**Background**

People with an above-knee amputation who farm, fish or walk on rough ground need a knee that does not fold under them and can go into the sea. We supply prosthetic components to clinics and aid programmes, whose prosthetists build them into complete legs. We want a purely mechanical prosthetic knee joint, without battery or electronics.

**Goals**

- The straight knee holds by itself from heel strike and frees itself for swing when the toe is loaded.
- It bends by at least 135°. The shin comes forward by itself, without a hard knock at the end, and does not spring up when the wearer sits.
- The prosthetist can adjust the swing resistance with a hex key on the finished leg.
- The wearer can lock the knee straight by hand, also in advance while seated, and can free it by hand while standing.

**Constraints**

- User: up to 200 kg. The weight passes up to 50 mm behind the knee's axis at heel strike and 70 mm ahead of it at toe-off. To be proved to ISO 10328.
- Below: a 30 mm tube, inserted 45 mm. Above: the standard male four-sided pyramid, 16.6 mm across its top, with faces at 14°, on a spherical dome.
- Height from the tube's entry to the pyramid's top: at most 210 mm. Width: at most 90 mm. Mass: at most 1.2 kg.
- Daily use in salt and chlorinated water, mud and sand.
- 1,500 a year for five years, at a works cost of at most €260, tooling included.
- The maker has machining, sheet-metal and assembly shops, and regular suppliers of forgings, mouldings in plastic and rubber, laminates, castings, extrusions, springs, welding, heat treatment and plating.

---

**Letting the load line decide**

A 200 kg user weighs 1,962 N. At heel strike that weight passes 50 mm behind the knee's axis and tries to fold it with 1,962 × 0.05 = 98 N·m. At toe-off it passes 70 mm ahead and straightens the knee with 137 N·m. The joint must resist the first and let go during the second.

A weight-operated friction brake is the simple answer. On a drum of 20 mm radius, with a friction coefficient of 0.2, 98 N·m needs 98 / (0.02 × 0.2) = 24.5 kN, twelve times the user's weight, and wet sand changes the coefficient. I choose a positive latch.

The place of the load works the latch. I put a second, low axis, the control axis, 10 mm ahead of the knee's axis, midway between the two load lines. Heel and toe loads then turn the upper part about it with the same 1,962 × 0.06 = 118 N·m, in opposite directions. The shank body clamps the tube, the main body rocks on it by 2°, and the thigh block swings on the main body. A locking bar on the shank hooks over a step in the thigh block's nose. Rocking forward carries the step 124 × tan 2° = 4.3 mm, and the hook overlaps it by 3.7 mm, so it comes free.

Above the tube's end, the control axis would lie about 40 mm higher. With the same distance between the axes the knee would be 226 mm tall, against a limit of 210. With the axes 16 mm closer together it would fit, but 2° would then carry the step only 108 × tan 2° = 3.8 mm, 0.1 mm more than the overlap. So the axle goes beside the tube, 19 mm ahead of its centre. The 10 mm axle would cut 1 mm into the tube, and a flat 3 mm from its axis leaves 1 mm clear.

**The pull through the hook**

The hook meets the step about 40 mm from the knee's axis, so it pulls with 98 / 0.040 = 2.4 kN. At half that lever it would be twice as much, which is why the latch stands far forward under the nose. The hook's face falls forward by 21°. The pull then passes 1.5 to 5.5 mm behind the bar's pin, wherever the faces touch, and also behind the control axis, so load draws the latch in. The price is play: 1.25 × cos 21° / 40 gives 1.7° in the locked knee.

The bar hangs on a 6 mm pin between two rails of the shank body. A boss in each rail lengthens the pin's seat to 8 mm: 2,440 / (2 × 8 × 6) = 25 MPa. The step is a steel striker moulded into the thigh block.

Under heel load the hook's pull adds to the user's weight, and the control axle carries about 4.5 kN. Each bush takes half, 6.6 mm out from the shank's hub, which makes 15 N·m and 160 to 195 MPa at the flat. Cold-drawn 316 yields at 450 MPa; fatigue at the flat's corners is still to be worked out. Under toe load the bridge of the main body lands on the roots of the rails with 1.5 kN, through faces that slope 30° and press the roots down.

**Bringing the shin forward**

A spring strut behind the knee pushes with 76 N at a lever of 16 mm, which is 1.2 N·m when straight and about 2 N·m at 65°. It crosses dead centre at 102° and then holds the knee bent. It also tries to rock the main body forward, with 76 × 0.0295 = 2.2 N·m. The lock spring answers with 36 N at 94.5 mm, 3.4 N·m, so the unloaded knee stays latched.

Swing resistance comes from the knee's own joint. A separate drum 10 mm thick on each side would take the width from 78 to 98 mm. Instead, an M5 screw through the hollow knee axle pinches the cheeks' acetal pads onto two steel shims: 2 × 150 N × 0.2 × 12 mm = 0.7 N·m. Four disc springs in series spread that setting over one turn of the screw. Without a stop, the caps would land on the bosses at an estimated 1.1 N·m, barely below the strut's 1.2 N·m in the straight knee, and forcing the screw further would pinch harder. A brake stronger than the strut would leave the knee unlatched, so a spacer tube 50.6 mm long between the caps, in an 8.4 mm axle bore, stops the screw half a turn past the setting, with 0.4 mm left before each boss. The discs then press with about 195 N: 2 × 195 N × 0.2 × 12 mm = 0.9 N·m. Forced further, the screw only squeezes the tube. Worn pads let it stop earlier, at less resistance; its length is to be confirmed by test.

At the end of the swing a soft cord bumper meets the striker 2° early, then an EPDM block takes the blow. After another 2.7° the thigh block lands on the shelf.

For the manual lock, a quarter turn lifts a knob onto a rib and draws a washer up behind the shank's arm, so that the main body can no longer rock. Full toe load puts 118 / 0.056 = 2.1 kN through its screw, so ribs back both walls. The locking bar still swings on its own pin, so the wearer can set the lock while seated and stand up into it. To free the knee by hand, the wearer presses the cover down; its fork pushes against the rails and rocks the main body.

**Processes for 7,500 knees**

Milled aluminium bodies need no moulds, but every channel and rib costs machine time, aluminium beside stainless steel corrodes in the sea, and it is 1.6 times as dense. The cost and mass limits decide for bodies moulded in PPS with 40% glass, which hardly takes up water. They need 0.7° of draft, walls near 5 mm, and coring where material would gather. The main body's mould parts through both axes. The fits for the axles are reamed.

A steel strap runs round the tube socket into both clamp ears, because the M8 screw pulls with 10 / (0.2 × 0.008) = 6.25 kN, which plastic alone would have to hold for years.

The pyramid, locking bar, striker and nut plate are small, shaped and hard. Investment casting leaves little but seats, holes and threads to machine. I take 17-4 PH, aged to 35 HRC, because 316 is too soft for the pyramid's neck: 1,962 × 61 mm on its 13.1 mm square, with rounded corners, gives 340 MPa. 420 would be hard enough, but it pits in the sea. Axles, rod, caps and spacer tube are turned from 316; strap, shims and top washer are laser cut. The bushes are acetal, the cover ASA. Screws, pins, disc springs and the O-ring are bought, except the lock spring's set screw, which is turned as a cup to hold the spring. There are no cables or hoses, and the frame drains freely.

**Building it up**

The locking bar goes between its rails first, then the main body is threaded down over it and the control axle pressed in. The main body's channel now shuts in the latch pin. Lock spring, set screw and knob follow. The thigh block arrives with its pyramid and rod, is pressed down against the strut, and takes the knee axle. Cover, disc springs, caps, spacer tube and friction screw come last, so the brake's springs can be changed without opening the joint; its pads and shims cannot. The strut stands in line with the lock spring's set screw, so its base has to be levered off for that adjustment.

**Against the brief**

- Stance lock and release: the geometry meets both, but the hook comes free with only 0.6 mm to spare. The mouldings' tolerances and the bushes' play must be added up against that before release; wear and walking on slopes are to be tested.
- Bend: to be checked again with the strut's pin moved as below; the model reaches 150° for the bare knee. The stops there do not bear a kneeling user, so the socket must be fitted to land first, between 135° and 150°, on the shank's rear lip.
- Shin returns by itself: to be tested. The strut's 1.2 N·m beats the brake's 0.7 N·m, but near straight it must also push the locking bar aside. Soft end: to be tested.
- Sitting: met past 102°. Missed at 90°: the strut still gives 0.8 N·m against the brake's 0.7. Its upper pin must move 15° round the knee's axis, down and back, for dead centre at 102 − 15 = 87°, and also nearer to that axis, or the strut, which now just clears the lock spring's set screw at 150°, would do so only to about 150 − 15 = 135°; spring and clearances are to be worked out, and the result is to be tested.
- Swing adjustment: met, with a 4 mm key from the side.
- Hand lock, also preset, and hand release: met by layout; the effort is to be tested.
- 200 kg and ISO 10328: missed. The rails round the latch pin are the weak spot, at an estimated 61 MPa against a fatigue limit near 65. If they break, the knee folds, so steel plates moulded into them must carry the pin; size, anchorage and added mass are to be worked out, and the whole knee is then to be tested.
- Tube and pyramid: met; the 30 mm tube's socket is 45 mm deep, and the pyramid is 16.6 mm across its top, with 14° faces on a spherical dome.
- Height: met, 186 mm of 210. Width: met, 78 mm of 90, over the friction screw's head. Mass: met as drawn, 1,044 g of 1,200, which leaves 156 g for the rails' steel plates.
- Sand and mud: open pockets drain; wear is to be tested.
- Salt water: not yet met for the four hardened pieces. Their 17-4 PH, with about 16% chromium against 13% in 420, resists pitting better, but can still pit under wet mud, and a pit in the pyramid's neck can start a crack. They need rinsing and inspection, and are to be tested in salt water; if they pit, a more resistant steel must replace 17-4 PH. The disc springs and the top bolt's spring washer are 301, and are to be tested in salt water; so are the acetal bushes and spring base in chlorinated water, since chlorine can attack acetal.
- Cost: not costed; parts, assembly and the moulds' share over 7,500 knees must be added up against €260 before release. Moulded bodies, near-net castings and bought fasteners serve it.

The model below does not yet have the strut's moved pin and the steel plates in the rails; both changes must be made before its release.

design.py (build123d, millimetres) builds the pieces and their assembly, and ends with product, the parts list, where each made piece names the folder of its shop programs. Its other words: bodies: what moves as one, the first standing still; joins: how the copies of a body hold; joints: a tree, each at 0 in the pose drawn; after: joints that move first; holds_by: the pair that keeps a setting, or hand, or load; stops: copies that meet at the end of a range; loops: pins that close a linkage; followers: pushed along until they touch; springs: their two ends; order: each copy with the way it comes from, and how far; show: about six seconds of the product at work; stands: false if it is held, hung or bolted down; mounted: what a wall, door or bench holds; bends: pressed aside as the other moves; part_of: the larger machine; carries: the load of its use; yearly: how many are made in a year; spec: the ratings, loads, sizes and flows of such a product; turn: leaves its place by turning; aside: pushed off its place meanwhile; drives: what moves each axis; tools: tool points with their payload. Part 1 of 3:

FILE: design.py
import functools
import math

from build123d import *


# All-terrain prosthetic knee with an automatic stance lock. x is forward, y across, z up; pairs are (x, z).
# The four large mouldings keep the product's origin, so that their sizes can be read against each other.

# ---------------------------------------------------------------- axes
KNEE = (0, 148)
CONTROL = (10, 18)
STRUT_HEAD = (-16, 155)
STRUT_FOOT = (-18.5, 57)
STOP_PIN, LATCH_PIN = (20, 127), (28, 100)
FLEXION, ROCK, LATCH_SWING, KNOB_TURN = 150, 2, 9.3, -90  # seen from the front, the knob locks clockwise
DRAFT, EDGE, LEAD_IN = 0.7, 0.4, 1  # draft of the mouldings; chamfer and lead-in of the turned pieces

# ---------------------------------------------------------------- main body
CHEEK_Y, CHEEK_DRAFT, CHEEK_EDGE = 26.5, 4, 3.5  # half width on the parting line, which runs through both axes
CHEEK_INSIDE_Y = 20.4
CHEEK_NOTCH_Y, CHEEK_NOTCH_Z, SEAM = 21.6, (101, 120.5), (0.8, 0.15)
KNEE_END_R, CONTROL_END_R = 17.5, 18
MAIN_BACK = [(-12, 128.5), (-9.4, 116.5), (-8.7, 103), (-10.2, 88), (-9.6, 62)]
MAIN_SHIN = [(31, 19.5), (34.5, 31.5), (36.6, 45)]
MAIN_BROW = [(39.5, 96), (41.7, 104), (46, 112.5), (50.2, 122.5), (52.3, 134), (50, 148), (45, 155.7), (38.3, 160.8), (28, 163.5)]
WEB_X, WEB_TILT, WEB_FLAT = 38, 2, (57, 88)
WEB_T, WEB_THICK_TOP, LOW_WINDOW_T, SILL_T = 5.4, 88, 4.8, 3.5  # the web thins toward both windows
WEB_RIBS_Z, WEB_RIB_T, WEB_DEPTH, RIB_DRAFT = (55, 61, 67, 81, 87), 3.2, 8.2, 3  # cross ribs on its back carry the toe load when the knob is locked
RIDGE_BACK, RIDGE_CORE_R = 2.5, 4  # the web is cored to this behind the ridge
LOW_WINDOW_Z, LOW_WINDOW_R = 41, 13
SILL_Z = 92.5
SHELF_Z, SHELF_T, SHELF_ARCH, SHELF_BACK_X = 129, 5.2, 1.2, 35.5  # the extension stop, under the cover; it is arched over the O-ring
CHANNEL_Y, CHANNEL_R, RIB_Y, POCKET_Y, POCKET_FLOOR_X = 11.3, 2, 14.7, 19.3, 39
BRIDGE_X, BRIDGE_TOP, BRIDGE_WALL, BRIDGE_CORING, BRIDGE_RELIEF = (9.5, 17.5), 119.3, 2.4, 2.3, 2  # the cross wall behind the latch
SHOULDER, ARCH_R, ARCH_T = (6.7, 84), 14.4, 2.2  # (y, z) of the centre of the shank's shoulder, and of the arch over it
SADDLE_X, SADDLE_TOP, SADDLE_Y = 14.5, 128.5, 9.6  # these walls stop the bare knee at full flexion; in use the socket is fitted to land first, on the shank's rear lip
TOE_SEAT, TOE_SLOPE, TOE_SEAT_Y = (17.6, 104), 30, 4.95  # the bridge lands on the rails with a sloping face, which presses their roots down
TUBE_X, TUBE_R, TUBE_END_Z, TUBE_DRAIN = 40, (4.5, 5.5), 96, 3  # the tube props the shelf
LEDGE_X, LEDGE_Y, LEDGE_Z = 44.3, 7, 87.9
RIDGE_H, RIDGE_R, RIDGE_RUN = 2.8, 5, (15.5, 19)
RIDGE_FLAT = 1.2  # so much of its round is cut away, to give the locked knob a flat seat
BOSS_R, BOSS_FLARE = 12, 3.2
KNEE_BOSS_Y, CONTROL_BOSS_Y = 34.4, 34
KNEE_SEAT_Y, CONTROL_SEAT_Y, SEAT_DRAFT = 21.9, 23.5, 0.55  # seats of the bushes' flanges; they run out through the cheeks' rear edges
DISC_SEAT_Y, CAP_HUB_H = 33.1, 3  # the plain cap has a hub under its counterbore, and the discs' seat on that side is so much deeper
LOCK_Z, LOCK_SCREW, LOCK_PITCH, LOCK_SCREW_PROUD = 112.5, (14, 6.5), 1, 0.3  # the set screw that preloads the lock spring
LOCK_CUP_D, LOCK_CUP_FLOOR, LOCK_KEY, LOCK_BOSS_R, LOCK_FACE_X = 11.3, 2, 5, 9.4, 10.6  # it is a cup, in which the spring stands; its boss stands back from the strut

# ---------------------------------------------------------------- shank body
SHANK_Y, SHANK_PARTING_X, SHANK_BOTTOM, SHANK_EDGE = 18.7, -14, 2, 2.5
SHANK_WALL = 5.1
SHANK_BACK = [(-11, 96), (-34, 52, 30), (-36.5, 30, 60), (-36.5, 3.6, 12)]
PYLON_X, PYLON_D, PYLON_END_Z = -9, 30, 47  # socket for the standard 30 mm prosthetic tube, 45 deep
PYLON_PLAY, ROOF_T, ROOF_RELIEF = 0.05, 2.6, (24, 1.2)
SOCKET_REAR, SOCKET_FRONT = (2.2, 2.8), (5.6, 3.6, 0.5)  # its walls at the mouth and at the roof; the front one is off centre and thins to the sides
HUB_R, HUB_Y = 8.2, 19  # the hub round the control axle
FRONT_RIB_X, FRONT_RIB_Y, FRONT_RIB_EDGE, CROSS_RIB_Z, CROSS_RIB_BLEND, BAY_Y, BAY_MOUTH_X = 25, (5.3, 8.7), 1.3, (19.4, 23.4), 2, 15.1, 36
EAR_Y, EAR_GAP_Y, EAR_STEP_X, EAR_STEP_R, NUT_SEAT_Y = 17.5, 8.2, -14.5, 19, 17.1
CLAMP, CLAMP_SCREW, SLIT = (-29, 19.5), (8, 40), (2.4, 36)  # the screw draws the slit socket onto the tube, at 10 N m
STRAP_T, STRAP_R, STRAP_Z = 1.5, 16.1, (5, 45.5)
STRAP_LEAN, STRAP_LEG, STRAP_HOLE_D, STRAP_WINDOW, STRAP_WINDOW_R = 11, 23.4, 9.6, (84, 12), 3  # its legs run into the ears; the window (degrees, height) passes the control axle
STRAP_KEY_D, STRAP_KEY_ANGLES, STRAP_KEY_Z = 4, range(-75, 90, 30), 39.5  # holes that key it to the plastic: a row round the bow, and these (along, z) in each leg
STRAP_KEYS = [(10.5, 9.5), (17, 10.5), (11.5, 28), (18, 28.5), (5, 34), (11.5, 34.5), (18, 34.5), (5, 41), (11.5, 41), (18, 41)]
STRAP_PIN_D, STRAP_PIN_GRIP, STRAP_PINS = 3.5, 2.5, ((-25.5, 14), (7.7, 6.9))  # pins of the mould hold it by its lower edge, at these (x, y)
NUT_RIB_X, NUT_RIB_Y, NUT_RIB_RAMP = (-17.5, -13.5), 21, 4  # a rib stands on the nut plate's stop, and a ramp runs forward from it
LIP_X, LIP_Y, LIP_Z, LIP_R = -37.5, 10.3, (46.7, 52.1), 20
GUSSET_X, GUSSET_Y, GUSSET_TOP = 4, (2.2, 4.9), 63.5  # two gussets tie the latch arm to the socket's roof
ARM_GAP, ARM_T = 0.5, 5  # the latch arm behind the web; under heel load it squeezes its bumper and lands on the web's ribs
ARM_HOLE_D, ARM_BOSS_D, ARM_RIB_H, ARM_RIB_T, ARM_RIBS = 11, 18, 3.6, 3.2, (-7.4, 7.4)  # on its back, a boss for the knob's washer and cross ribs at these heights from it
ARM_FACE, ARM_BACK = WEB_DEPTH + ARM_GAP, WEB_DEPTH + ARM_GAP + ARM_T  # behind the face of the web
POST_Y, GROOVE_Y, GROOVE_Z, RAIL_X, RAIL_FOOT, RAIL_TOP = 11.3, 5.3, 92, 38, 99, 122  # the arm ends in two rails, and the locking bar hangs between them
RAIL_Y, REST_X, RAIL_BACK_Z = 6.3, 30.5, (108, 112.5)  # the rails clear the bumper's tube and keep 5 of plastic round the latch pin; the bar rests against their backs
PIN_BOSS_Y, PIN_BOSS_R, PIN_BOSS_X, PIN_BOSS_LEAN = 2.8, 7, 34.3, 10  # a boss inside each rail lengthens the latch pin's seat: its face, its foot, its front and its flank
ROOT_CORE, ROOT_CORE_AT, ROOT_CORE_Y = (6, 3), (26.8, 94.3), 7.8  # under the pin each rail is cored from outside, down to this, so that the boss makes no lump
VAULT_X, VAULT_Z, VAULT_R, RAIL_ROOT_R = 10, 90.2, 4.5, 4  # back and underside of the vault on which the rails stand, and the blend behind them
SHOULDER_STEP = (22.5, 93.2)  # ahead of this corner the shoulders step down beside the rails, so that their roots make no lump

# ---------------------------------------------------------------- locking bar
BAR_X, BAR_Y, BAR_HEAD_Y, BAR_WING_Z, BAR_TOP, BAR_EDGE = (27, 34.5), 5, 9.3, 117.5, 150, 0.8
BAR_EYE_Y, BAR_EYE_TAPER, BAR_SHOULDER_Z = PIN_BOSS_Y - 0.3, (1, 3), (107.5, 110.5)  # the eye runs between the rails' bosses and tapers to clear their roots; the blade widens above them
BAR_EYE_R, BAR_EYE_DROP, BAR_NECK_R = BAR_X[1] - LATCH_PIN[0], 0.7, 3  # the eye is thickest under the pin, and blends into the back below the lock spring
HOOK_X, HOOK_THROAT_X, HOOK_ROOT_R, HOOK_CROWN_X = 42.4, 35.5, 2, 38.5
STEP, HOOK_PLAY = (38.7, 142), 1.25  # the striker's edge, which the hook catches; the tip passes over it, and drops in just before the knee is straight
HOOK_RAKE = 21  # the hook falls forward, so that the pull passes behind both the latch pin and the control axis and draws the latch in
STEP_RAKE = HOOK_RAKE + 2  # the step lies flat on the hook once the knee has taken up its play
LATCH_PIN_SIZE, LATCH_HOLE_D = (6, 22), 6.15  # cold-drawn and greased
LATCH_SEAT_D = LATCH_PIN_SIZE[0] + 0.03  # a slip fit, which puts no hoop stress in the rails; the walls of the main body's channel shut the pin in
LOCK_SPIGOT, LOCK_SPIGOT_R = (6.4, 1.8), 0.8  # it centres the lock spring on the bar's back

# ---------------------------------------------------------------- thigh block and pyramid
THIGH_Y, THIGH_EDGE, THIGH_TOP, THIGH_BOTTOM, THIGH_BACK_X, THIGH_PARTING_Z = 18.5, 2.5, 166, 129.8, -20, 141
THIGH_WALL, THIGH_ROOF, THIGH_FILLET = 4.6, 5.4, 3.2  # it is cored from below
NOSE_X, NOSE = 52.7, [(52.5, 145), (51.5, 153), (48.3, 160), (41.7, 166), (30.6, 170)]
SOLE_X, CHIN_Z, OVERSWING = 35.5, 131.3, 2.7  # once the bumper has given 2.2, so many degrees past straight, the soles ahead of SOLE_X land flat on the shelf
NOSE_WINDOW_X = 49  # the window over the step
STRIKER_Y, STRIKER_FRONT_X, STRIKER_Z = 13.9, 50.5, (131.5, 137, 144)  # a steel bar, moulded in, is the step and the bumper's anvil; heights of its ramp's end, its underside and its front lip
STRIKER_LUG, STRIKER_LUG_AT, STRIKER_LUG_Y = (14, 5), (42.5, 139.5), (10.4, 11.6)  # its ends pass through the side walls
SLOT_Y, SLOT_X, SLOT_WALL = 3.8, -11.4, 3
REAR_POCKET, REAR_POCKET_AT = (5, 8.5, 5), (-11.2, 10.6)  # coring under the pyramid's plate
PYRAMID_X, DATUM_Z, TOP_Z = 9, 172, 188
PYRAMID_TOP, PYRAMID_LEAN, NECK_Z, NECK_R, PYRAMID_CORNER = 16.6, 14, 181, 2.6, 2.2  # the standard four-sided prosthetic pyramid
DOME_R, DOME_TOP_R, DOME_TOP_Z, DOME_SPHERE = 19, 11.7, 177.4, 25
PLATE_X, PLATE_Y, PLATE_T, TONGUE_X, TONGUE_Y = (-15, 30.3), 18.4, 5, 38.5, 13.3
ROD_RELIEF, ROD_RELIEF_R, ROD_RELIEF_LEAN = 1, 12, 13  # a shallow hollow under the plate's rear edge clears the rod's flat at full flexion, and runs out below the top
TOP_BOLT, TOP_BOLT_X = (10, 16), 17.5  # tightened to 35 N m; so far ahead of the axle that a key reaches it in the bent knee
TOP_WASHER, TOP_WASHER_R = (10.5, 25, 4), 2  # a square plate spreads the bolt's 17.5 kN over the roof, at 38 MPa
TOP_SPRING, TOP_SPRING_RISE = (23, 10.5, 2.5), 0.15  # a conical washer, DIN 6796, 3.2 high when free, keeps that preload as the roof creeps
SEAT_RIB_X, SEAT_RIB_H, SEAT_GUTTER_R = (31.5, 34.9), 13, 1.5  # the cross rib on which the tongue bears under toe load, and the relief in its corners
SPIGOT_D, SPIGOT_EDGE, SPIGOT_H = 14, 0.5, THIGH_ROOF - 0.6  # a pilot; it ends short of the washer, so that the bolt always clamps the roof
SPIGOT_X = TOP_BOLT_X - PYRAMID_X
FEEDER_D = 25  # the spigot is cast this wide, to feed the dome
TOP_THREAD, TOP_DRILLED = 11, 13.3  # depths from the spigot's face

# ---------------------------------------------------------------- cover
COVER_Y, COVER_DRAFT, COVER_WALL, COVER_EDGE, COVER_CROWN = 32.2, 2.8, 4.6, 1.5, 0.5
COVER_ROWS = [(112, 57.4, 10.5), (118, 57.4, 10.5), (124, 57.8, 10.6), (130, 59.7, 11), (136, 61, 11.3), (142, 61.5, 11.6), (148, 61.4, 12), (154, 60.9, 12.7),
              (160, 59.9, 13.7), (166, 58.4, 15), (172, 56.3, 16.5), (178, 53.6, 18), (184, 50, 19.5)]  # z, front, corner radius
COVER_RIM = [(66, 116.5), (52, 117.6, 30), (-19.5, 133, 19), (-19, 171.5, 16), (24, 181.4, 60), (66, 179)]
COVER_HOLE_D = 2 * BOSS_R + 0.5
TAB_X, TAB_Y, TAB_Z, TAB_EDGE, FORK_Y = 56.6, 6.3, (110.6, 115), 2, (6.4, 10.4)
COVER_STOP, COVER_TURN = (52.05, 13, 124), 5.4  # two pips land on the brow just after the latch is free, and spare the tab
RING, RING_AT = (14, 3), (49, 115.2)  # an O-ring that quiets the cover

# ---------------------------------------------------------------- knob
KNOB_Z, KNOB_SIZE, KNOB_CORNER, KNOB_EDGE, KNOB_GAP = 74, (34, 27.4, 11.2), 6, 4, 0.3
KNOB_FLARE = 1.4  # its long sides are hollow: the ends stand so much wider than the waist
KNOB_WALL, CAM_R, CAM_HALF, DETENT, DETENT_FLANK = 2.4, (8.4, 12), 9.5, 0.3, 40  # a quarter turn lifts it on the ridge, and its washer then blocks the latch arm
KNOB_SCREW, KNOB_THREAD, KNOB_HEAD, KNOB_WASHER = (6, 45), 18, (12, 3.3), (6.4, 18, 1.6)  # the nut sets the lock's play
KNOB_BORE, KNOB_HUB_R, KNOB_RIB_T = 6.2, 5.6, 5
KNOB_HOLE_D, KNOB_LIFT, KNOB_HUB_Z = KNOB_SCREW[0] + 0.4, RIDGE_H - KNOB_GAP, RIDGE_H + 0.5
KNOB_WASHER_Z = -(ARM_BACK + ARM_RIB_H + KNOB_LIFT + 0.05)
KNOB_NUT_Z = KNOB_WASHER_Z - KNOB_WASHER[2]

# ---------------------------------------------------------------- axles and friction brake
KNEE_AXLE_D, KNEE_AXLE_Y, KNEE_AXLE_BORE, KNEE_BUSH_D, KNEE_BUSH_Y = 16, 28, 8.4, 18, 28
PAD_R, PAD_LOBE, PAD_Y, SHIM_T = 14, (20, 6), 19, 1  # pad and shim overlap furthest out when the knee is straight
PAD_LEAD_IN = 0.7  # the thigh wedges in between the pads; the cheeks give 0.1 for each 40 N
CAP_D, CAP_FACE_D, CAP_Y, CAP_RIM = 23.5, 16, (35, 39), 1.5
CAP_SPIGOT_D, CAP_SPIGOT_Y, SPIGOT_SEAT = 10, 25.5, (10.2, 3.5)
CAP_POST_W, CAP_POST_Y, FRICTION_HEAD_Y, FRICTION_HEAD_SEAT_D = 3, 33.3, 34.3, 9
FRICTION_SCREW = (5, 70)  # its thread lock is a polyamide patch, which holds after readjusting; one turn leads from no friction to the setting
DISC = (20, 10.2, 0.5)  # DIN 2093 C 20, cone 0.65 when free, four in series; set 0.2 flatter they press with 150 N and brake with 0.7 N m; the spacer tube stops the caps at 0.9 N m
CAP_BORE, SPACER_D, SPACER_L = 5.5, 8, 50.6  # the tube between the caps' spigots stops the friction screw half a turn past the setting, before the caps reach the bosses
DISC_RISE, CAP_POST_R = (CAP_Y[0] - DISC_SEAT_Y) / 2 - DISC[2], DISC[0] / 2 + 0.4
CONTROL_AXLE_D, CONTROL_AXLE_Y, AXLE_SLOT = 10, 33, (1.2, 1.5)
AXLE_FLAT, AXLE_FLAT_R = (18, 3), 1  # length, and distance from the axis: the tube lies in it, and passes with the axle 3 off centre or 15 degrees off level
CONTROL_BUSH_D, CONTROL_FLANGE_D, CONTROL_BUSH_Y = 12.5, 18, (19.15, CONTROL_SEAT_Y - 0.1, 32)  # thrust face, shoulder and end
GRIP, BUSH_GRIP, PIN_GRIP, RUBBER_GRIP = 0.03, 0.09, 0.03, 0.3  # interference of the axles, the bushes, the pins and the bumpers
KNEE_PLAY, CONTROL_PLAY = 0.27, 0.22  # of the bushes over the axles' nominal sizes; the two interferences take up 0.12 of it

# ---------------------------------------------------------------- extension assist, springs and bumpers
ROD_D, ROD_STEM_D, ROD_TOP, ROD_END, ROD_FLAT = 7, 6, 3.6, 69, (0.6, 17)  # lengths from the rod pin
COLLAR_D, COLLAR, COLLAR_EDGE, COLLAR_SPIGOT = 21.5, (31, 33.5), 1.2, (16, 3)
ROD_PIN, STOP_PIN_SIZE, CROSS_SHAFT, CROSS_SHAFT_DOME = (4, 35), (5, 50), (5, 40), 0.75
ROD_HOLE_D, ROD_BEARING_D, SHIM_HOLE_D = ROD_PIN[0] + 0.03, ROD_PIN[0] + 0.1, KNEE_AXLE_D + 0.3  # the pin is a slip fit in the rod, and turns in the block, greased
SHIM_TAB_W, SHIM_TAB_R = 6, 1  # a tab of each shim reaches over the end of the rod pin and keeps it in
BASE_SEAT, BASE_FLANGE_T, BASE_POST = 5.7, 2.7, (12, 38)  # heights from the cross shaft
BASE_SADDLE, BASE_RIB_T, BASE_DRAIN = (11, 17, 2.5), 2.2, 6.4  # sand and water leave the post through the saddle
NUT_PLATE_X, NUT_PLATE_Z, NUT_PLATE_T = (-35, -20.5), (5.5, 33.5), 5.5
ASSIST = dict(wire=2.5, outer=21.4, active_coils=10.5, preload=15.8)  # 76 N and 4.8 N/mm: 1.2 N m when the knee is straight; 280 to 600 MPa at each step
LOCK_SPRING = dict(wire=1.4, outer=10.9, active_coils=5.5, preload=5.1)  # 36 N: 3.4 N m on the control axis against 2.2 from the strut; 390 to 640 MPa
KNOB_SPRING = dict(wire=1.1, outer=9, active_coils=6, preload=7.2)  # 42 N when locked: 0.5 N m to leave the detent
NOSE_BUMPER, NOSE_BUMPER_X, NOSE_BUMPER_LEAN = (7.5, 24, STRIKER_Z[1] - SHELF_Z), 47.2, 0.8  # EPDM, 90 Shore A, which bears hot, salt and chlorinated water; it takes 1.5 J in 2.2
NOSE_STEM_D, NOSE_STEM_Y, NOSE_BARB = 3, 8.5, (4.2, 2.5)  # two barbed stems hold it on the shelf
LATCH_BUMPER, LATCH_BUMPER_Z = (7, 4), WEB_RIBS_Z[-1]
LATCH_BUMPER_FOOT = WEB_DEPTH + LATCH_BUMPER[1] - 0.3  # behind the face of the web; the lock spring squeezes it by 0.3
ROD_BUMPER_D, ROD_BUMPER_L = 5, STRIKER_Z[0] + 1.5 - SILL_Z  # it meets the striker 2 degrees before the nose bumper does, and takes out the click

STRUT_LENGTH = math.dist(STRUT_HEAD, STRUT_FOOT)
STRUT_LEAN = math.degrees(math.atan2(STRUT_HEAD[0] - STRUT_FOOT[0], STRUT_HEAD[1] - STRUT_FOOT[1]))
LINK_LEAN = math.degrees(math.atan2(KNEE[0] - CONTROL[0], KNEE[1] - CONTROL[1]))
LOCK_SCREW_X = BRIDGE_X[0] - LOCK_SCREW_PROUD
ASSIST["fitted_length"] = round(STRUT_LENGTH - COLLAR[1] - BASE_SEAT, 2)
LOCK_SPRING["fitted_length"] = round(BAR_X[0] - LOCK_SCREW_X - LOCK_CUP_FLOOR, 2)
KNOB_SPRING["fitted_length"] = round(-RIDGE_BACK - KNOB_WASHER_Z, 2)


# ================================================================ helpers
def tan(degrees):
    return math.tan(math.radians(degrees))


def forward(x):
    return Plane((x, 0, 0), (0, 1, 0), (1, 0, 0))


def aft(x):
    return Plane((x, 0, 0), (0, -1, 0), (-1, 0, 0))


def upward(z):
    return Plane.XY.offset(z)


def downward(z):
    return Plane((0, 0, z), (1, 0, 0), (0, 0, -1))


def outward(at, side, y=0):
    """A plane on the lateral axis through at, y from the middle, facing out on that side."""
    return Plane((at[0], side * y, at[1]), (1, 0, 0), (0, side, 0))


def on_web(z, depth=0):
    """The point at height z that lies so far behind the face of the front web."""
    return (WEB_X - depth + (z - KNOB_Z) * tan(WEB_TILT), z)


def web_plane(z=KNOB_Z, depth=0):
    return Plane((on_web(z)[0], 0, z), (0, 1, 0), (1, 0, -tan(WEB_TILT))).offset(-depth)


def up_web(depth):
    """A plane at the height of the knob, so far behind the face of the web, that faces up the web."""
    return Plane(web_plane(depth=depth).origin, (0, 1, 0), web_plane().y_dir)


def on_step(x, rake, above=0):
    """The point at x of a face that is raked so from the step's edge, or from so far above it."""
    return (x, STEP[1] + above - (x - STEP[0]) * tan(rake))


def on_sole(x):
    return swung(x, SHELF_Z, KNEE, OVERSWING)


def swung(x, z, about, angle):
    turned = Vector(x - about[0], z - about[1]).rotate(Axis.Z, angle)
    return (about[0] + turned.X, about[1] + turned.Y)


def outline(*corners):
    """A polygon; a third number rounds that corner."""
    area = sum(a[0] * b[1] - b[0] * a[1] for a, b in zip(corners, corners[1:] + corners[:1]))
    with BuildSketch() as sketch:
        Polygon(*[c[:2] for c in (corners if area > 0 else corners[::-1])], align=None)
        for c in corners:
            if len(c) > 2:
                fillet(sketch.vertices().sort_by_distance((c[0], c[1], 0))[0], c[2])
    return sketch.sketch


def front_view(*half):
    """An outline in (y, z) from its half."""
    return outline(*half, *[(-c[0], *c[1:]) for c in reversed(half) if c[0]])


def top_view(*half):
    """An outline in (x, y) from its half."""
    return outline(*half, *[(c[0], -c[1], *c[2:]) for c in reversed(half) if c[1]])


def disc(u, v, radius):
    with BuildSketch() as sketch:
        with Locations((u, v)):
            Circle(radius)
    return sketch.sketch


def drafted(sketch, plane, depth, angle=DRAFT):
    """The sketch drawn out from the plane, narrowing by the draft."""
    with BuildPart() as prism:
        for face in sketch.faces():
            extrude(face, depth, dir=(0, 0, 1), taper=angle)
    return prism.part.moved(plane.location)


def cross_ribs(heights, thickness, half):
    """Level ribs in the plane of the web, at these heights from the knob."""
    with BuildSketch() as ribs:
        with Locations(*[(0, height) for height in heights]):
            Rectangle(2 * half, thickness)
    return ribs.sketch


def across(sketch, half=50):
    """An outline in (x, z) drawn out to both sides."""
    return drafted(sketch, Plane.XZ.offset(-half), 2 * half, 0)


def half_section(*profile):
    """A profile in (radius, height), to be revolved about z."""
    return (Plane.XZ * outline(*profile)).face()


def turned(*profile, on=Plane.XY):
    with BuildPart() as body:
        revolve(half_section(*profile), Axis.Z)
    return body.part.moved(on.location)


def rims(part, radius):
    """The circular edges of that radius, from the lowest up."""
    return part.edges().filter_by(GeomType.CIRCLE).filter_by(lambda edge: abs(edge.radius - radius) < 0.001).sort_by(Axis.Z)


def pin(d, start, end, on=Plane.XY):
    return turned((0, start), (d / 2, start), (d / 2, end), (0, end), on=on)


def both_sides(solid):
    return [solid, solid.mirror(Plane.XZ)]


def pad_outline(play=0):
    """The teardrop of the friction faces, about the knee axis."""
    lobe_x, lobe_r = PAD_LOBE
    touch = Vector(1, 0).rotate(Axis.Z, math.degrees(math.acos((PAD_R - lobe_r) / lobe_x)))
    a, b = touch * (PAD_R + play), Vector(lobe_x, 0) + touch * (lobe_r + play)
    with BuildSketch() as sketch:
        with BuildLine():
            ThreePointArc(a, (-PAD_R - play, 0), (a.X, -a.Y))
            Line((a.X, -a.Y), (b.X, -b.Y))
            ThreePointArc((b.X, -b.Y), (lobe_x + lobe_r + play, 0), b)
            Line(b, a)
        make_face()
    return sketch.sketch


def shim_outline(play=0):
    """The teardrop, with a tab that ends on the axis of the rod pin."""
    pin_at = Vector(STRUT_HEAD) - Vector(KNEE)
    tab = top_view((0, SHIM_TAB_W / 2 + play), (pin_at.length + play, SHIM_TAB_W / 2 + play, SHIM_TAB_R + play))
    with BuildSketch() as sketch:
        add([pad_outline(play), tab.rotate(Axis.Z, math.degrees(math.atan2(pin_at.Y, pin_at.X)))])
        fillet(sketch.vertices().filter_by(lambda corner: corner.X < 0).sort_by_distance((0, 0, 0))[:2], SHIM_TAB_R - play)
    return sketch.sketch


# ================================================================ main body
def main_outline():
    with BuildSketch() as sketch:
        with BuildLine():
            top = CenterArc(KNEE, KNEE_END_R, 86, 117)
            foot = CenterArc(CONTROL, CONTROL_END_R, 182, 146)
            web = Line(on_web(WEB_FLAT[0]), on_web(WEB_FLAT[1]))
            Spline(top @ 1, *MAIN_BACK, foot @ 0, tangents=(top % 1, foot % 0))
            Spline(foot @ 1, *MAIN_SHIN, web @ 0, tangents=(foot % 1, web % 0))
            Spline(web @ 1, *MAIN_BROW, top @ 0, tangents=(web % 1, top % 0))
        make_face()
    return sketch.sketch


def link_plane():
    """On the control axis, facing the knee axis."""
    return Plane((CONTROL[0], 0, CONTROL[1]), (1, 0, -tan(LINK_LEAN)), (tan(LINK_LEAN), 0, 1))


def main_skin():
    """The cheeks fall away to both sides of the parting line; all their edges are round."""
    fall = CHEEK_Y - 70 * tan(CHEEK_DRAFT)
    with BuildPart() as skin:
        add(across(main_outline()))
        add(drafted(top_view((70, fall), (0, CHEEK_Y, 6), (-70, fall)), link_plane().offset(-30), 200, 0), mode=Mode.INTERSECT)
        fillet([e for e in skin.edges() if abs(e.center().Y) > 1 and e.length < 160], CHEEK_EDGE)
    return skin.part


def between_cheeks():
    return drafted(top_view((-30, CHEEK_INSIDE_Y + 35 * tan(DRAFT)), (65, CHEEK_INSIDE_Y - 60 * tan(DRAFT))), upward(-5), 180, 0)


def bridge():
    """The cross walls at the top of the channel: they guide the latch, hold the lock spring and stop the knee at full flexion."""
    y, z = SHOULDER
    depth = SHELF_BACK_X + 1 - BRIDGE_X[0]
    arch = front_view((y + ARCH_R, z - 5), (y + ARCH_R, z + ARCH_R, ARCH_R))
    over_arch = front_view((y + ARCH_R + ARCH_T, z - 5), (y + ARCH_R + ARCH_T, z + ARCH_R + ARCH_T, ARCH_R + ARCH_T))
    side_window = outline((RIB_Y, z + 10.6, 1), (CHEEK_INSIDE_Y + 0.4, z + 10.6, 1.5), (CHEEK_INSIDE_Y + 0.4, BRIDGE_TOP - BRIDGE_WALL, 1), (RIB_Y, BRIDGE_TOP - BRIDGE_WALL, 1)) - over_arch
    stop = [swung(PLATE_X[0], height, KNEE, FLEXION) for height in (DATUM_Z, THIGH_TOP + 0.2)]
    saddle = outline((BRIDGE_X[0] + BRIDGE_CORING + 0.5, LOCK_Z - 0.5), *stop, (BRIDGE_X[0], SADDLE_TOP - 3), (SADDLE_X, SADDLE_TOP), (SHELF_BACK_X + 1, SADDLE_TOP + 0.3), (SHELF_BACK_X + 1, LOCK_Z - 0.5))
    rib = outline((SADDLE_Y - 0.4, z), (RIB_Y + 0.3, z), (RIB_Y + 0.3, SHELF_Z + 5), (SADDLE_Y - 0.4, SHELF_Z + 5))
    coring = outline((3, TOE_SEAT[1] + 1), (CHANNEL_Y, TOE_SEAT[1] + 1, 1.5), (CHANNEL_Y, LOCK_Z - 2), (3, LOCK_Z - 2)) - disc(0, LOCK_Z, LOCK_BOSS_R)
    panel = front_view((CHANNEL_Y, TOE_SEAT[1] - 2, 3), (CHANNEL_Y, SADDLE_TOP))
    with BuildPart() as walls:
        add(drafted(front_view((CHEEK_Y, z + 6.5), (CHEEK_Y, BRIDGE_TOP)) - arch, aft(SHELF_BACK_X + 1), depth))
        add(both_sides(drafted(side_window, forward(BRIDGE_X[0]), depth)), mode=Mode.SUBTRACT)
        add(drafted(disc(0, LOCK_Z, LOCK_BOSS_R + 0.1), aft(BRIDGE_X[1]), BRIDGE_X[1] - BRIDGE_X[0]))
        add(drafted(panel, forward(BRIDGE_X[0]), LOCK_FACE_X - BRIDGE_X[0], 0), mode=Mode.SUBTRACT)
        add(both_sides(drafted(coring, forward(BRIDGE_X[0]), BRIDGE_CORING)), mode=Mode.SUBTRACT)
        add(both_sides(across(saddle) & drafted(rib, aft(SHELF_BACK_X + 1), 40)))
    return walls.part


@functools.cache
def main_room():
    """What the core forms from behind: the channel between the cheeks, less the front web, shelf and bridge."""
    web = outline((26.5, 20), on_web(LOW_WINDOW_Z, LOW_WINDOW_T), on_web(WEB_FLAT[0], WEB_T), on_web(WEB_THICK_TOP, WEB_T), on_web(SILL_Z, SILL_T), (SHELF_BACK_X, TUBE_END_Z),
                  (SHELF_BACK_X, SHELF_Z - 0.1), (70, SHELF_Z + 0.3), (70, 20))
    window = front_view((CHEEK_INSIDE_Y + 0.3, 0), (CHEEK_INSIDE_Y + 0.3, LOW_WINDOW_Z + 0.2, LOW_WINDOW_R))
    notch = outline((CHEEK_INSIDE_Y - 1, CHEEK_NOTCH_Z[0]), (CHEEK_NOTCH_Y, CHEEK_NOTCH_Z[0]), (CHEEK_NOTCH_Y, CHEEK_NOTCH_Z[1]), (CHEEK_INSIDE_Y - 1, CHEEK_NOTCH_Z[1]))
    groove = turned((0, -RIDGE_RUN[1] - 8), (RIDGE_CORE_R, -RIDGE_RUN[0], 20), (RIDGE_CORE_R, SILL_Z - KNOB_Z - 2, 2), (0, SILL_Z - KNOB_Z - 2), on=up_web(RIDGE_BACK + 0.1 + RIDGE_CORE_R))
    seat = disc(0, 0, KNOB_SPRING["outer"] / 2 + 0.8)
    ribs = cross_ribs([z - KNOB_Z for z in WEB_RIBS_Z], WEB_RIB_T, CHEEK_Y)
    with BuildPart() as room:
        add(between_cheeks())
        add(across(web) - drafted(window, forward(20), 25), mode=Mode.SUBTRACT)
        add(bridge(), mode=Mode.SUBTRACT)
        add([groove, drafted(seat, web_plane(depth=WEB_T + 0.3), WEB_T + 0.3 - RIDGE_BACK, 10)])
        add(drafted(ribs, web_plane(depth=WEB_DEPTH), WEB_DEPTH - RIDGE_BACK + 0.2, -RIB_DRAFT), mode=Mode.SUBTRACT)
        add(both_sides(drafted(notch, aft(BRIDGE_X[0]), 25, -DRAFT)))
    return room.part


def bush_seats():
    """Shallow seats in the cheeks, open to the rear; the upper one keys the friction pad."""
    flange = CONTROL_FLANGE_D / 2 + 0.05  # close, so that the flange bears too
    low = outline((-25, -flange - 0.3), (flange, 0.1 - flange, flange - 0.3), (flange, flange - 0.1, flange - 0.3), (-25, flange + 0.3))
    high = pad_outline(0.2) + outline((-25, -PAD_R - 0.8), (0, -PAD_R - 0.2), (0, PAD_R + 0.2), (-25, PAD_R + 0.8))
    fall = 30 * tan(SEAT_DRAFT)
    return [drafted(shape, outward(at, 1, -30), 60, 0) & drafted(top_view((at[0] - 30, y + fall), (at[0] + 30, y - fall)), upward(0), 170, 0)
            for shape, at, y in ((low, CONTROL, CONTROL_SEAT_Y), (high, KNEE, KNEE_SEAT_Y))]


def latch_channel():
    """What the top slide forms: the way for the latch, the bore of the rod bumper and the holes for the nose bumper's stems."""
    top, back, front = SHELF_Z + 40, BRIDGE_X[1] - 0.6, SHELF_BACK_X + 0.4
    with BuildPart() as channel:
        add(drafted(top_view((back, CHANNEL_Y + 0.85, CHANNEL_R + 0.85), (front + 0.4, CHANNEL_Y + 0.85)), downward(top), top - TUBE_END_Z + 1))
        for half, radius, end in ((TOE_SEAT_Y + 0.95, 1, TUBE_END_Z - 1), (CHANNEL_Y + 0.8, CHANNEL_R + 0.8, TOE_SEAT[1] + 1.5)):
            add(drafted(top_view((back - BRIDGE_RELIEF, half, radius), (front, half)), downward(top), top - end))
        add(drafted(disc(TUBE_X, 0, (ROD_BUMPER_D - RUBBER_GRIP) / 2), upward(SILL_Z), top - SILL_Z, -SEAT_DRAFT))  # it grips only the bumper's foot
        add(both_sides(drafted(disc(NOSE_BUMPER_X, NOSE_STEM_Y, NOSE_STEM_D / 2 + 0.05), upward(SHELF_Z - SHELF_T - 0.3), top - SHELF_Z + SHELF_T + 0.3, -SEAT_DRAFT)))
    return channel.part


def toe_seats():
    """What the cavity forms through the upper window, on both sides of the tube."""
    x, z = TOE_SEAT
    slope = Plane((x, 0, z), (1, 0, -tan(TOE_SLOPE)), (tan(TOE_SLOPE), 0, 1))
    finger = outline((TOE_SEAT_Y - 0.25, TUBE_END_Z - 1), (RIB_Y, TUBE_END_Z - 1), (RIB_Y, z + 1), (TOE_SEAT_Y - 0.25, z + 1))
    return both_sides(drafted(finger, aft(SHELF_BACK_X - 0.1), 25) & drafted(top_view((0, CHANNEL_Y, CHANNEL_R), (30, CHANNEL_Y + 0.4)), slope.offset(-15), 35, 0))


def front_pockets():
    """The upper window, and a pocket on each side of it."""
    top = SHELF_Z - SHELF_T + 0.15
    window = front_view((CHANNEL_Y + 0.55, SILL_Z - 0.2, 2), (CHANNEL_Y + 0.55, top, 0.8), (TUBE_R[1] + 0.5, top, 3), (2.5, top + SHELF_ARCH, 3))
    side = outline((RIB_Y - 0.2, SILL_Z), (POCKET_Y, SILL_Z), (POCKET_Y, top, 1.5), (RIB_Y - 0.2, top, 1.5))
    return [drafted(window, aft(55), 55 - SHELF_BACK_X + 1.5), *both_sides(drafted(side, aft(55), 55 - POCKET_FLOOR_X))]


def bumper_tube():
    """It stands on the sill with a slightly slimmer foot."""
    sections = [upward(z) * top_view((SHELF_BACK_X, r + 0.15), (TUBE_X + r, r, r - 0.1)) for z, r in zip((TUBE_END_Z, SHELF_Z - 1), TUBE_R)]
    foot = TUBE_R[0] - 0.25
    with BuildPart() as tube:
        loft(sections, ruled=True)
        add(drafted(top_view((SHELF_BACK_X + 0.2, foot + 0.1), (TUBE_X + foot, foot, foot - 0.1)), upward(SILL_Z - 0.5), TUBE_END_Z - SILL_Z + 0.5, 0))
    return tube.part


def tube_drain():
    """What the core forms in the back of the tube; it also steadies the end of the long pin that forms the bore."""
    return drafted(front_view((TUBE_DRAIN / 2, SILL_Z - 0.1), (TUBE_DRAIN / 2, TUBE_END_Z - 0.3, 0.8)), forward(SHELF_BACK_X - 2), TUBE_X - SHELF_BACK_X + 1.5)


def boss(at, face_y, edge, side):
    foot = CHEEK_Y - 1.3
    return turned((0, KNEE_SEAT_Y + 3), (BOSS_R + BOSS_FLARE, KNEE_SEAT_Y + 3), (BOSS_R + BOSS_FLARE, foot), (BOSS_R, foot + 1.2, BOSS_FLARE), (BOSS_R - 0.15, face_y, edge), (0, face_y), on=outward(at, side))


def disc_room(side):
    """How far from the middle the disc springs' seat, and the face of the cap that presses them, lie on that side."""
    hub = CAP_HUB_H if side < 0 else 0
    return DISC_SEAT_Y - hub, CAP_Y[0] - hub


def main_bores(side, stock=0.0):
    """What a side slide forms; stock is left in the fits for the reamer."""
    knee, control = outward(KNEE, side), outward(CONTROL, side)
    r = CONTROL_BUSH_D / 2
    bores = [pin(KNEE_BUSH_D - 2 * stock, KNEE_SEAT_Y - 1, KNEE_BOSS_Y + 1, knee), pin(DISC[0] + 0.4, disc_room(side)[0], KNEE_BOSS_Y + 1, knee),
             turned((0, CONTROL_SEAT_Y - 1), (r - stock, CONTROL_SEAT_Y - 1), (r - stock, CONTROL_BOSS_Y - 0.4 - stock), (r + 1, CONTROL_BOSS_Y + 0.6), (0, CONTROL_BOSS_Y + 0.6), on=control),
             pin(STOP_PIN_SIZE[0] - PIN_GRIP - 2 * stock, CHANNEL_Y - 1, KNEE_BOSS_Y + 1, outward(STOP_PIN, side))]
    if side > 0:  # notch for the post of the tapped cap
        half = CAP_POST_W / 2 + 0.15
        bores.append(drafted(top_view((BOSS_R - 3, half), (BOSS_R + 1, half)), knee.offset(CAP_POST_Y - 0.8), 3, 0))
    return bores


def lock_screw_hole(stock=0.0):
    return pin(LOCK_SCREW[0] - (LOCK_PITCH + stock if stock else 0), BRIDGE_X[0] - 1, BRIDGE_X[1] + 1, forward(0).shift_origin((0, 0, LOCK_Z)))


@functools.cache
def main_moulding(stock=0.0):
    ridge = turned((0, -RIDGE_RUN[1] - 0.6), (RIDGE_R - RIDGE_H, -RIDGE_RUN[1], 1.5), (RIDGE_R, -RIDGE_RUN[0], 5), (RIDGE_R, LEDGE_Z - KNOB_Z + 1), (0, LEDGE_Z - KNOB_Z + 1),
                   on=up_web(RIDGE_R - RIDGE_H - RIDGE_FLAT))
    seam = top_view((-SEAM[0], CHEEK_Y - SEAM[1]), (0, CHEEK_Y + SEAM[1]), (SEAM[0], CHEEK_Y - SEAM[1]))
    ledge = top_view((WEB_X - 1, LEDGE_Y + 0.1), (LEDGE_X - 2.5, LEDGE_Y), (LEDGE_X, 2.5))
    with BuildPart() as body:
        add([main_skin(), drafted(seam, link_plane(), math.dist(CONTROL, KNEE), 0)])
        for side in (1, -1):
            add([boss(KNEE, KNEE_BOSS_Y, 0.5, side), boss(CONTROL, CONTROL_BOSS_Y, 2.2, side)])
        add(ridge.split(web_plane(depth=-RIDGE_H), Keep.BOTTOM))
        add(main_room(), mode=Mode.SUBTRACT)
        add(bush_seats(), mode=Mode.SUBTRACT)
        add(front_pockets(), mode=Mode.SUBTRACT)
        add(bumper_tube())
        add(drafted(ledge, upward(LEDGE_Z - 1), 10, 0) & drafted(front_view((20, LEDGE_Z - 0.1), (20, SILL_Z + 0.05)), forward(WEB_X - 2), 10))
        add([latch_channel(), tube_drain(), *toe_seats()], mode=Mode.SUBTRACT)
        add(main_bores(1, stock) + main_bores(-1, stock), mode=Mode.SUBTRACT)
        add(lock_screw_hole(stock), mode=Mode.SUBTRACT)
    return body.part

def make_main_body():
    with BuildPart() as body:
        add(main_moulding())
        add(pin(KNOB_HOLE_D, -WEB_T - 1, RIDGE_H + 1, web_plane()), mode=Mode.SUBTRACT)
    return body.part


# ================================================================ shank body
def ear_recess():
    """The flat seat round each clamp ear, with its sloping step."""
    x, top = EAR_STEP_X, PYLON_END_Z + 4.5
    seat = outline((-60, -20), (x, -20), (x, top, EAR_STEP_R), (-60, top))
    return drafted(seat, Plane.XZ.offset(-SHANK_Y - 0.3), SHANK_Y + 0.3 - EAR_Y, 60)


def shank_outline():
    hub = CONTROL[0] + HUB_R + 0.3
    bottom = [(SHANK_PARTING_X, SHANK_BOTTOM + 0.3, 100), (CONTROL[0] + 3, SHANK_BOTTOM + 0.7, 7)]
    front = [(hub, 10, 8), (hub, 35, 8), on_web(50, ARM_FACE), (*on_web(WEB_THICK_TOP + 2, ARM_FACE), 1.5), (*on_web(SILL_Z, SILL_T + 2 * ARM_GAP), 2), (SHELF_BACK_X - 1, TUBE_END_Z - 0.7, 3)]
    rails = [(RAIL_X, RAIL_FOOT, 5), (RAIL_X, RAIL_TOP - 0.1, 2), (REST_X, RAIL_TOP, 1), (REST_X, RAIL_BACK_Z[1], 5)]
    (x, z), rise, drop = TOE_SEAT, RAIL_BACK_Z[0] - TOE_SEAT[1], TOE_SEAT[1] - SHANK_BACK[0][1] - 0.5
    buttress = [swung(x + rise * tan(TOE_SLOPE), z + rise, CONTROL, -ROCK), (*swung(x - drop * tan(TOE_SLOPE), z - drop, CONTROL, -ROCK), RAIL_ROOT_R)]
    return outline(*SHANK_BACK, *bottom, *front, *rails, *buttress)


def shank_back_edges(part, top):
    """The edges that run round the back of the side walls, from the bottom up to top."""
    back = (Plane.XZ * shank_outline()).wire()
    return [e for e in part.edges() if e.center().X < SHANK_BACK[0][0] and e.center().Z < top and abs((e @ 0).Y - (e @ 1).Y) < 1
            and all(back.distance_to((p.X, 0, p.Z)) < 0.01 for p in (e @ 0, e @ 0.5, e @ 1))]


def shank_slab(plan):
    with BuildPart() as slab:
        add(across(shank_outline()) & drafted(plan, upward(0), RAIL_TOP + 5, 0))
        fillet(shank_back_edges(slab.part, RAIL_TOP), SHANK_EDGE)
    return slab.part


def latch_post():
    """The block that the rails are formed from; its back is rounded to suit the bridge."""
    above = outline((0, VAULT_Z + 2), (0, SHELF_Z), (WEB_X + 1, SHELF_Z), (WEB_X + 1, VAULT_Z + 2))
    with BuildPart() as post:
        add(across(shank_outline() & above) & drafted(front_view((POST_Y, 0), (POST_Y, SHELF_Z)), forward(SHANK_PARTING_X), 60))
        fillet([e for e in post.edges() if abs(e.center().Y) > 1 and e.center().Z > SHANK_BACK[0][1] and e.center().X < TOE_SEAT[0] + 4], CHANNEL_R)
    return post.part


def shank_trunk():
    y, z = SHOULDER
    wide = SHANK_Y + 0.15
    section = front_view((wide, 0), (wide, z + wide - y, wide - y))
    fall = SHANK_Y - 60 * tan(DRAFT)
    ears = outline((-60, -5), (EAR_STEP_X - 3, -5), (EAR_STEP_X - 3, PYLON_END_Z + 1.5), (-60, PYLON_END_Z + 1.5))
    with BuildPart() as trunk:
        add(shank_slab(top_view((SHANK_PARTING_X - 60, fall), (SHANK_PARTING_X, SHANK_Y, 20), (SHANK_PARTING_X + 60, fall))))
        add(spring_pocket(), mode=Mode.SUBTRACT)
        for above in (False, True):
            fillet([e for e in shank_back_edges(trunk.part, RAIL_TOP) if abs(e.center().Y) < SHANK_Y - SHANK_WALL + 1 and (e.center().Z > PYLON_END_Z + 1) == above], 1.2)
        add(drafted(section, forward(SHANK_PARTING_X), 60) + drafted(section, aft(SHANK_PARTING_X), 30), mode=Mode.INTERSECT)
        add(across(outline((*SHOULDER_STEP, 1.5), (WEB_X, SHOULDER_STEP[1] - 0.2), (WEB_X, RAIL_FOOT), (SHOULDER_STEP[0] - 2, RAIL_FOOT))), mode=Mode.SUBTRACT)
        add(latch_post() - spring_pocket())
        add(both_sides(ear_recess()), mode=Mode.SUBTRACT)
        add(across(ears, EAR_Y) - shank_slab(top_view((-60, EAR_Y), (60, EAR_Y))), mode=Mode.SUBTRACT)
    return trunk.part


def latch_groove(start):
    """The groove between the rails. It narrows between the latch pin's bosses, which run down into its floor."""
    (x, z), r = LATCH_PIN, PIN_BOSS_R
    floor, rise, foot = GROOVE_Z - 0.85, (x - start) * tan(DRAFT), GROOVE_Y + 0.2
    wide, narrow = (drafted(front_view((y + rise, floor, 3), (y + rise, RAIL_TOP + 5)), forward(start), PIN_BOSS_X - start) for y in (GROOVE_Y, PIN_BOSS_Y))
    flank = outline((x - r, floor - r), (x - r, z + r - 0.1, r), (RAIL_X + 2, z + r + 0.2), (RAIL_X + 2, floor - r))
    return wide - both_sides(drafted(flank, Plane.XZ.offset(-foot), foot - 1, PIN_BOSS_LEAN)) + narrow


@functools.cache
def spring_pocket():
    """What the core forms from behind: the strut's pocket, the groove between the rails and the gap between the ears."""
    start = LIP_X - 2.5
    half = SHANK_Y - SHANK_WALL + (SHANK_PARTING_X - start) * tan(DRAFT)
    floor = PYLON_END_Z + ROOF_T - 0.3
    vault = front_view((half, floor, 1.4), (half, VAULT_Z + 0.7, VAULT_R))
    reach = outline((start, 40), on_web(40, ARM_BACK), on_web(SILL_Z, ARM_BACK), (start, SILL_Z))
    strut_way = top_view((start, half), (VAULT_X, half - (VAULT_X - start) * tan(DRAFT), VAULT_R))
    gap = front_view((EAR_GAP_Y, -5), (EAR_GAP_Y, PYLON_END_Z - 0.3, 2))
    ribs = disc(0, 0, ARM_BOSS_D / 2 + 0.2) + cross_ribs(ARM_RIBS, ARM_RIB_T, SHANK_Y) + front_view((LATCH_BUMPER[0] / 2 + 1, 0), (LATCH_BUMPER[0] / 2 + 1, SILL_Z - KNOB_Z))
    with BuildPart() as pocket:
        add(drafted(vault, forward(start), 80))
        add(across(reach), mode=Mode.INTERSECT)
        add(drafted(ribs, web_plane(depth=ARM_BACK + ARM_RIB_H), ARM_RIB_H + 0.5, -RIB_DRAFT), mode=Mode.SUBTRACT)
        add(drafted(strut_way, upward(SHOULDER[1] - 2), 15, 0))
        add(latch_groove(start))
        add(drafted(gap, forward(start), PYLON_X - 10 - start) - socket_outside(*SOCKET_REAR))
    return pocket.part


def socket_outside(low, high, ahead=0):
    r = PYLON_D / 2 - ahead
    return turned((0, -6), (r + low, -6), (r + high, PYLON_END_Z + 3), (0, PYLON_END_Z + 3), on=Plane.XY.shift_origin((PYLON_X + ahead, 0, 0)))


def front_bays():
    """The pockets between the front ribs, down to the socket's wall."""
    inner, outer = FRONT_RIB_Y
    top = PYLON_END_Z + 1.4
    bays = front_view((inner, -5), (inner, top + 1.2, 1))
    for side in (1, -1):
        bays += outline((side * outer, -5), (side * (BAY_Y + 0.35), -5), (side * (BAY_Y + 0.35), top, 0.6), (side * outer, top, 1.5))
    x, z = CONTROL
    hub = disc(x, z, HUB_R) + outline((PYLON_X, z - HUB_R), (x, z - HUB_R), (x, z + HUB_R), (PYLON_X, z + HUB_R))
    with BuildPart() as pockets:
        add(drafted(bays, aft(BAY_MOUTH_X), BAY_MOUTH_X - PYLON_X))
        add([socket_outside(*SOCKET_FRONT), across(hub)], mode=Mode.SUBTRACT)
    return pockets.part


def front_ribs():
    """Two ribs with round fronts, and the cross rib on the hub."""
    (inner, outer), (x, z) = FRONT_RIB_Y, CONTROL
    profile = outline((x - 3, SHANK_BOTTOM + 0.65), (FRONT_RIB_X - 1, SHANK_BOTTOM + 0.9, 3), (FRONT_RIB_X + 0.5, 25, 30), on_web(45, WEB_DEPTH), on_web(50, ARM_FACE + 0.3), (x - 3, 50))
    with BuildPart() as rib:
        add(drafted(outline((-outer, 0), (-inner, 0), (-inner, 55), (-outer, 55)), aft(BAY_MOUTH_X), BAY_MOUTH_X - PYLON_X, -DRAFT))
        add(across(profile), mode=Mode.INTERSECT)
        fillet([e for e in rib.edges() if e.center().X > x and e.center().Z < 49 and abs((e @ 0).Y - (e @ 1).Y) < 1], FRONT_RIB_EDGE)
    plan = top_view((x, BAY_Y + 1), (x + HUB_R, BAY_Y + 1), (FRONT_RIB_X - 1.4, outer - 1))
    (low, high), r, near, far = CROSS_RIB_Z, CROSS_RIB_BLEND, inner + 0.1, outer - 0.1
    blended = front_view((near, low, r), (near, low - r - 0.5), (far, low - r - 0.5), (far, low, r), (20, low), (20, high), (far, high, r), (far, high + r + 0.5), (near, high + r + 0.5), (near, high, r))
    cross_rib = drafted(plan, upward(0), 2 * z, 0) & drafted(blended, forward(x), 20)
    return [*both_sides(rib.part), cross_rib]


def nut_stop():
    """It keeps the nut plate from turning."""
    (back, front), stop, low, high = NUT_RIB_X, NUT_PLATE_X[1] + 0.15, 12, NUT_PLATE_Z[1]
    plan = outline((stop, EAR_Y - 0.5), (stop + 0.1, SHANK_Y + 0.2), (back, SHANK_Y + 0.2), (back + 0.2, NUT_RIB_Y, 0.8), (front, NUT_RIB_Y, 0.8), (front + NUT_RIB_RAMP, SHANK_Y - 0.3), (front + NUT_RIB_RAMP, SHANK_Y - 0.5), (front, EAR_Y + 0.5))
    with BuildPart() as rib:
        add(drafted(plan, upward(0), high, 0))
        add(drafted(outline((stop - 1, low), (PYLON_X + 2, low), (PYLON_X + 2, high, 1), (stop - 1, high)), outward((0, 0), -1, EAR_Y - 0.6), NUT_RIB_Y - EAR_Y + 1, 3).mirror(Plane.XZ), mode=Mode.INTERSECT)
    return rib.part


def socket_core(stock=0.0):
    """What the bottom slide forms: the tube's socket, its slit, and the pins that hold the strap."""
    r, relief, on = PYLON_D / 2 + PYLON_PLAY / 2, ROOF_RELIEF[0] / 2, Plane.XY.shift_origin((PYLON_X, 0, 0))
    with BuildPart() as core:
        add(turned((0, -5), (r + 0.8, -5), (r + 0.8, SHANK_BOTTOM + 0.6), (r - stock * 0.2, SHANK_BOTTOM + 1.8), (r - stock * 1.8, PYLON_END_Z),
                   (relief, PYLON_END_Z), (relief - 1, PYLON_END_Z + ROOF_RELIEF[1]), (0, PYLON_END_Z + ROOF_RELIEF[1]), on=on))
        add(drafted(top_view((PYLON_X - r - SOCKET_REAR[1] - 1.25, SLIT[0] / 2 + 0.15), (PYLON_X, SLIT[0] / 2 + 0.15)), upward(-5), SLIT[1] + 5))
        for at in STRAP_PINS:
            add(both_sides(drafted(disc(*at, STRAP_PIN_D / 2 + 0.15), upward(-5), STRAP_Z[0] + STRAP_PIN_GRIP + 5)))
    return core.part


def shank_bores(side, stock=0.0):
    """What a side slide forms."""
    seat = outline((LIP_X - 2, -1), (NUT_PLATE_X[1] + 0.15, -1), (NUT_PLATE_X[1] + 0.15, NUT_PLATE_Z[1] + 0.2), (LIP_X - 2, NUT_PLATE_Z[1] + 0.2))
    nut_seat = [drafted(seat, outward((0, 0), -1, NUT_SEAT_Y), 1, 0).mirror(Plane.XZ)] if side > 0 else []
    with BuildSketch() as root_core:
        SlotOverall(*ROOT_CORE)
    return [drafted(root_core.sketch, outward(ROOT_CORE_AT, side, ROOT_CORE_Y), HUB_Y + 2 - ROOT_CORE_Y, -DRAFT),
            pin(CONTROL_AXLE_D - 2 * stock, 0, HUB_Y + 1, outward(CONTROL, side)),
            pin(CROSS_SHAFT[0] - 2 * stock, SHANK_Y - SHANK_WALL - 1, HUB_Y + 1, outward(STRUT_FOOT, side)),
            pin(LATCH_PIN_SIZE[0] - 0.4, PIN_BOSS_Y + 2, HUB_Y + 2, outward(LATCH_PIN, side)),  # blind, and drilled through later, so that no weld line crosses the rails
            pin(CLAMP_SCREW[0] + 0.5, 0, HUB_Y + 1, outward(CLAMP, side)), *nut_seat]


def latch_bumper_pocket():
    return pin(LATCH_BUMPER[0] - RUBBER_GRIP, 0, 2 * LATCH_BUMPER[1], web_plane(LATCH_BUMPER_Z, LATCH_BUMPER_FOOT))


def strap_leg():
    """A leg of the strap in its own plane, from where it leaves the bow; its end follows the ear's edge."""
    low, high = STRAP_Z
    screw = (PYLON_X - CLAMP[0]) / math.cos(math.radians(STRAP_LEAN)) - (STRAP_R + STRAP_T / 2) * tan(STRAP_LEAN)
    with BuildSketch() as leg:
        add(outline((0, low), (STRAP_LEG, low, 10), (STRAP_LEG, CLAMP[1] + 11), (STRAP_LEG - 1.5, high, 2), (0, high)))
        with Locations((screw, CLAMP[1])):
            Circle(STRAP_HOLE_D / 2, mode=Mode.SUBTRACT)
        with Locations(*STRAP_KEYS):
            Circle(STRAP_KEY_D / 2, mode=Mode.SUBTRACT)
    return leg.sketch


@functools.cache
def make_clamp_strap():
    """About the socket's axis: a bow round its front, and two legs."""
    (low, high), (window_arc, window_h), half, outer = STRAP_Z, STRAP_WINDOW, 90 + STRAP_LEAN, STRAP_R + STRAP_T
    radial = Vector(1, 0).rotate(Axis.Z, half)
    leg_plane = Plane(radial * STRAP_R, radial.rotate(Axis.Z, 90), radial)
    with BuildPart() as window:
        revolve(half_section((STRAP_R - 1, CONTROL[1] - window_h / 2), (outer + 1, CONTROL[1] - window_h / 2), (outer + 1, CONTROL[1] + window_h / 2),
                             (STRAP_R - 1, CONTROL[1] + window_h / 2)).rotate(Axis.Z, -window_arc / 2), Axis.Z, window_arc)
        fillet(window.edges().filter_by(GeomType.LINE).filter_by(Axis.Z, reverse=True), STRAP_WINDOW_R)
    with BuildPart() as strap:
        revolve(half_section((STRAP_R, low), (outer, low), (outer, high), (STRAP_R, high)).rotate(Axis.Z, -half), Axis.Z, 2 * half)
        add(window.part, mode=Mode.SUBTRACT)
        with Locations(*[Rot(0, 0, angle) * Pos(STRAP_R, 0, STRAP_KEY_Z) for angle in STRAP_KEY_ANGLES]):
            Cylinder(STRAP_KEY_D / 2, 4 * STRAP_T, rotation=(0, 90, 0), mode=Mode.SUBTRACT)
        add(both_sides(drafted(strap_leg(), leg_plane, STRAP_T, 0)))
    return strap.part
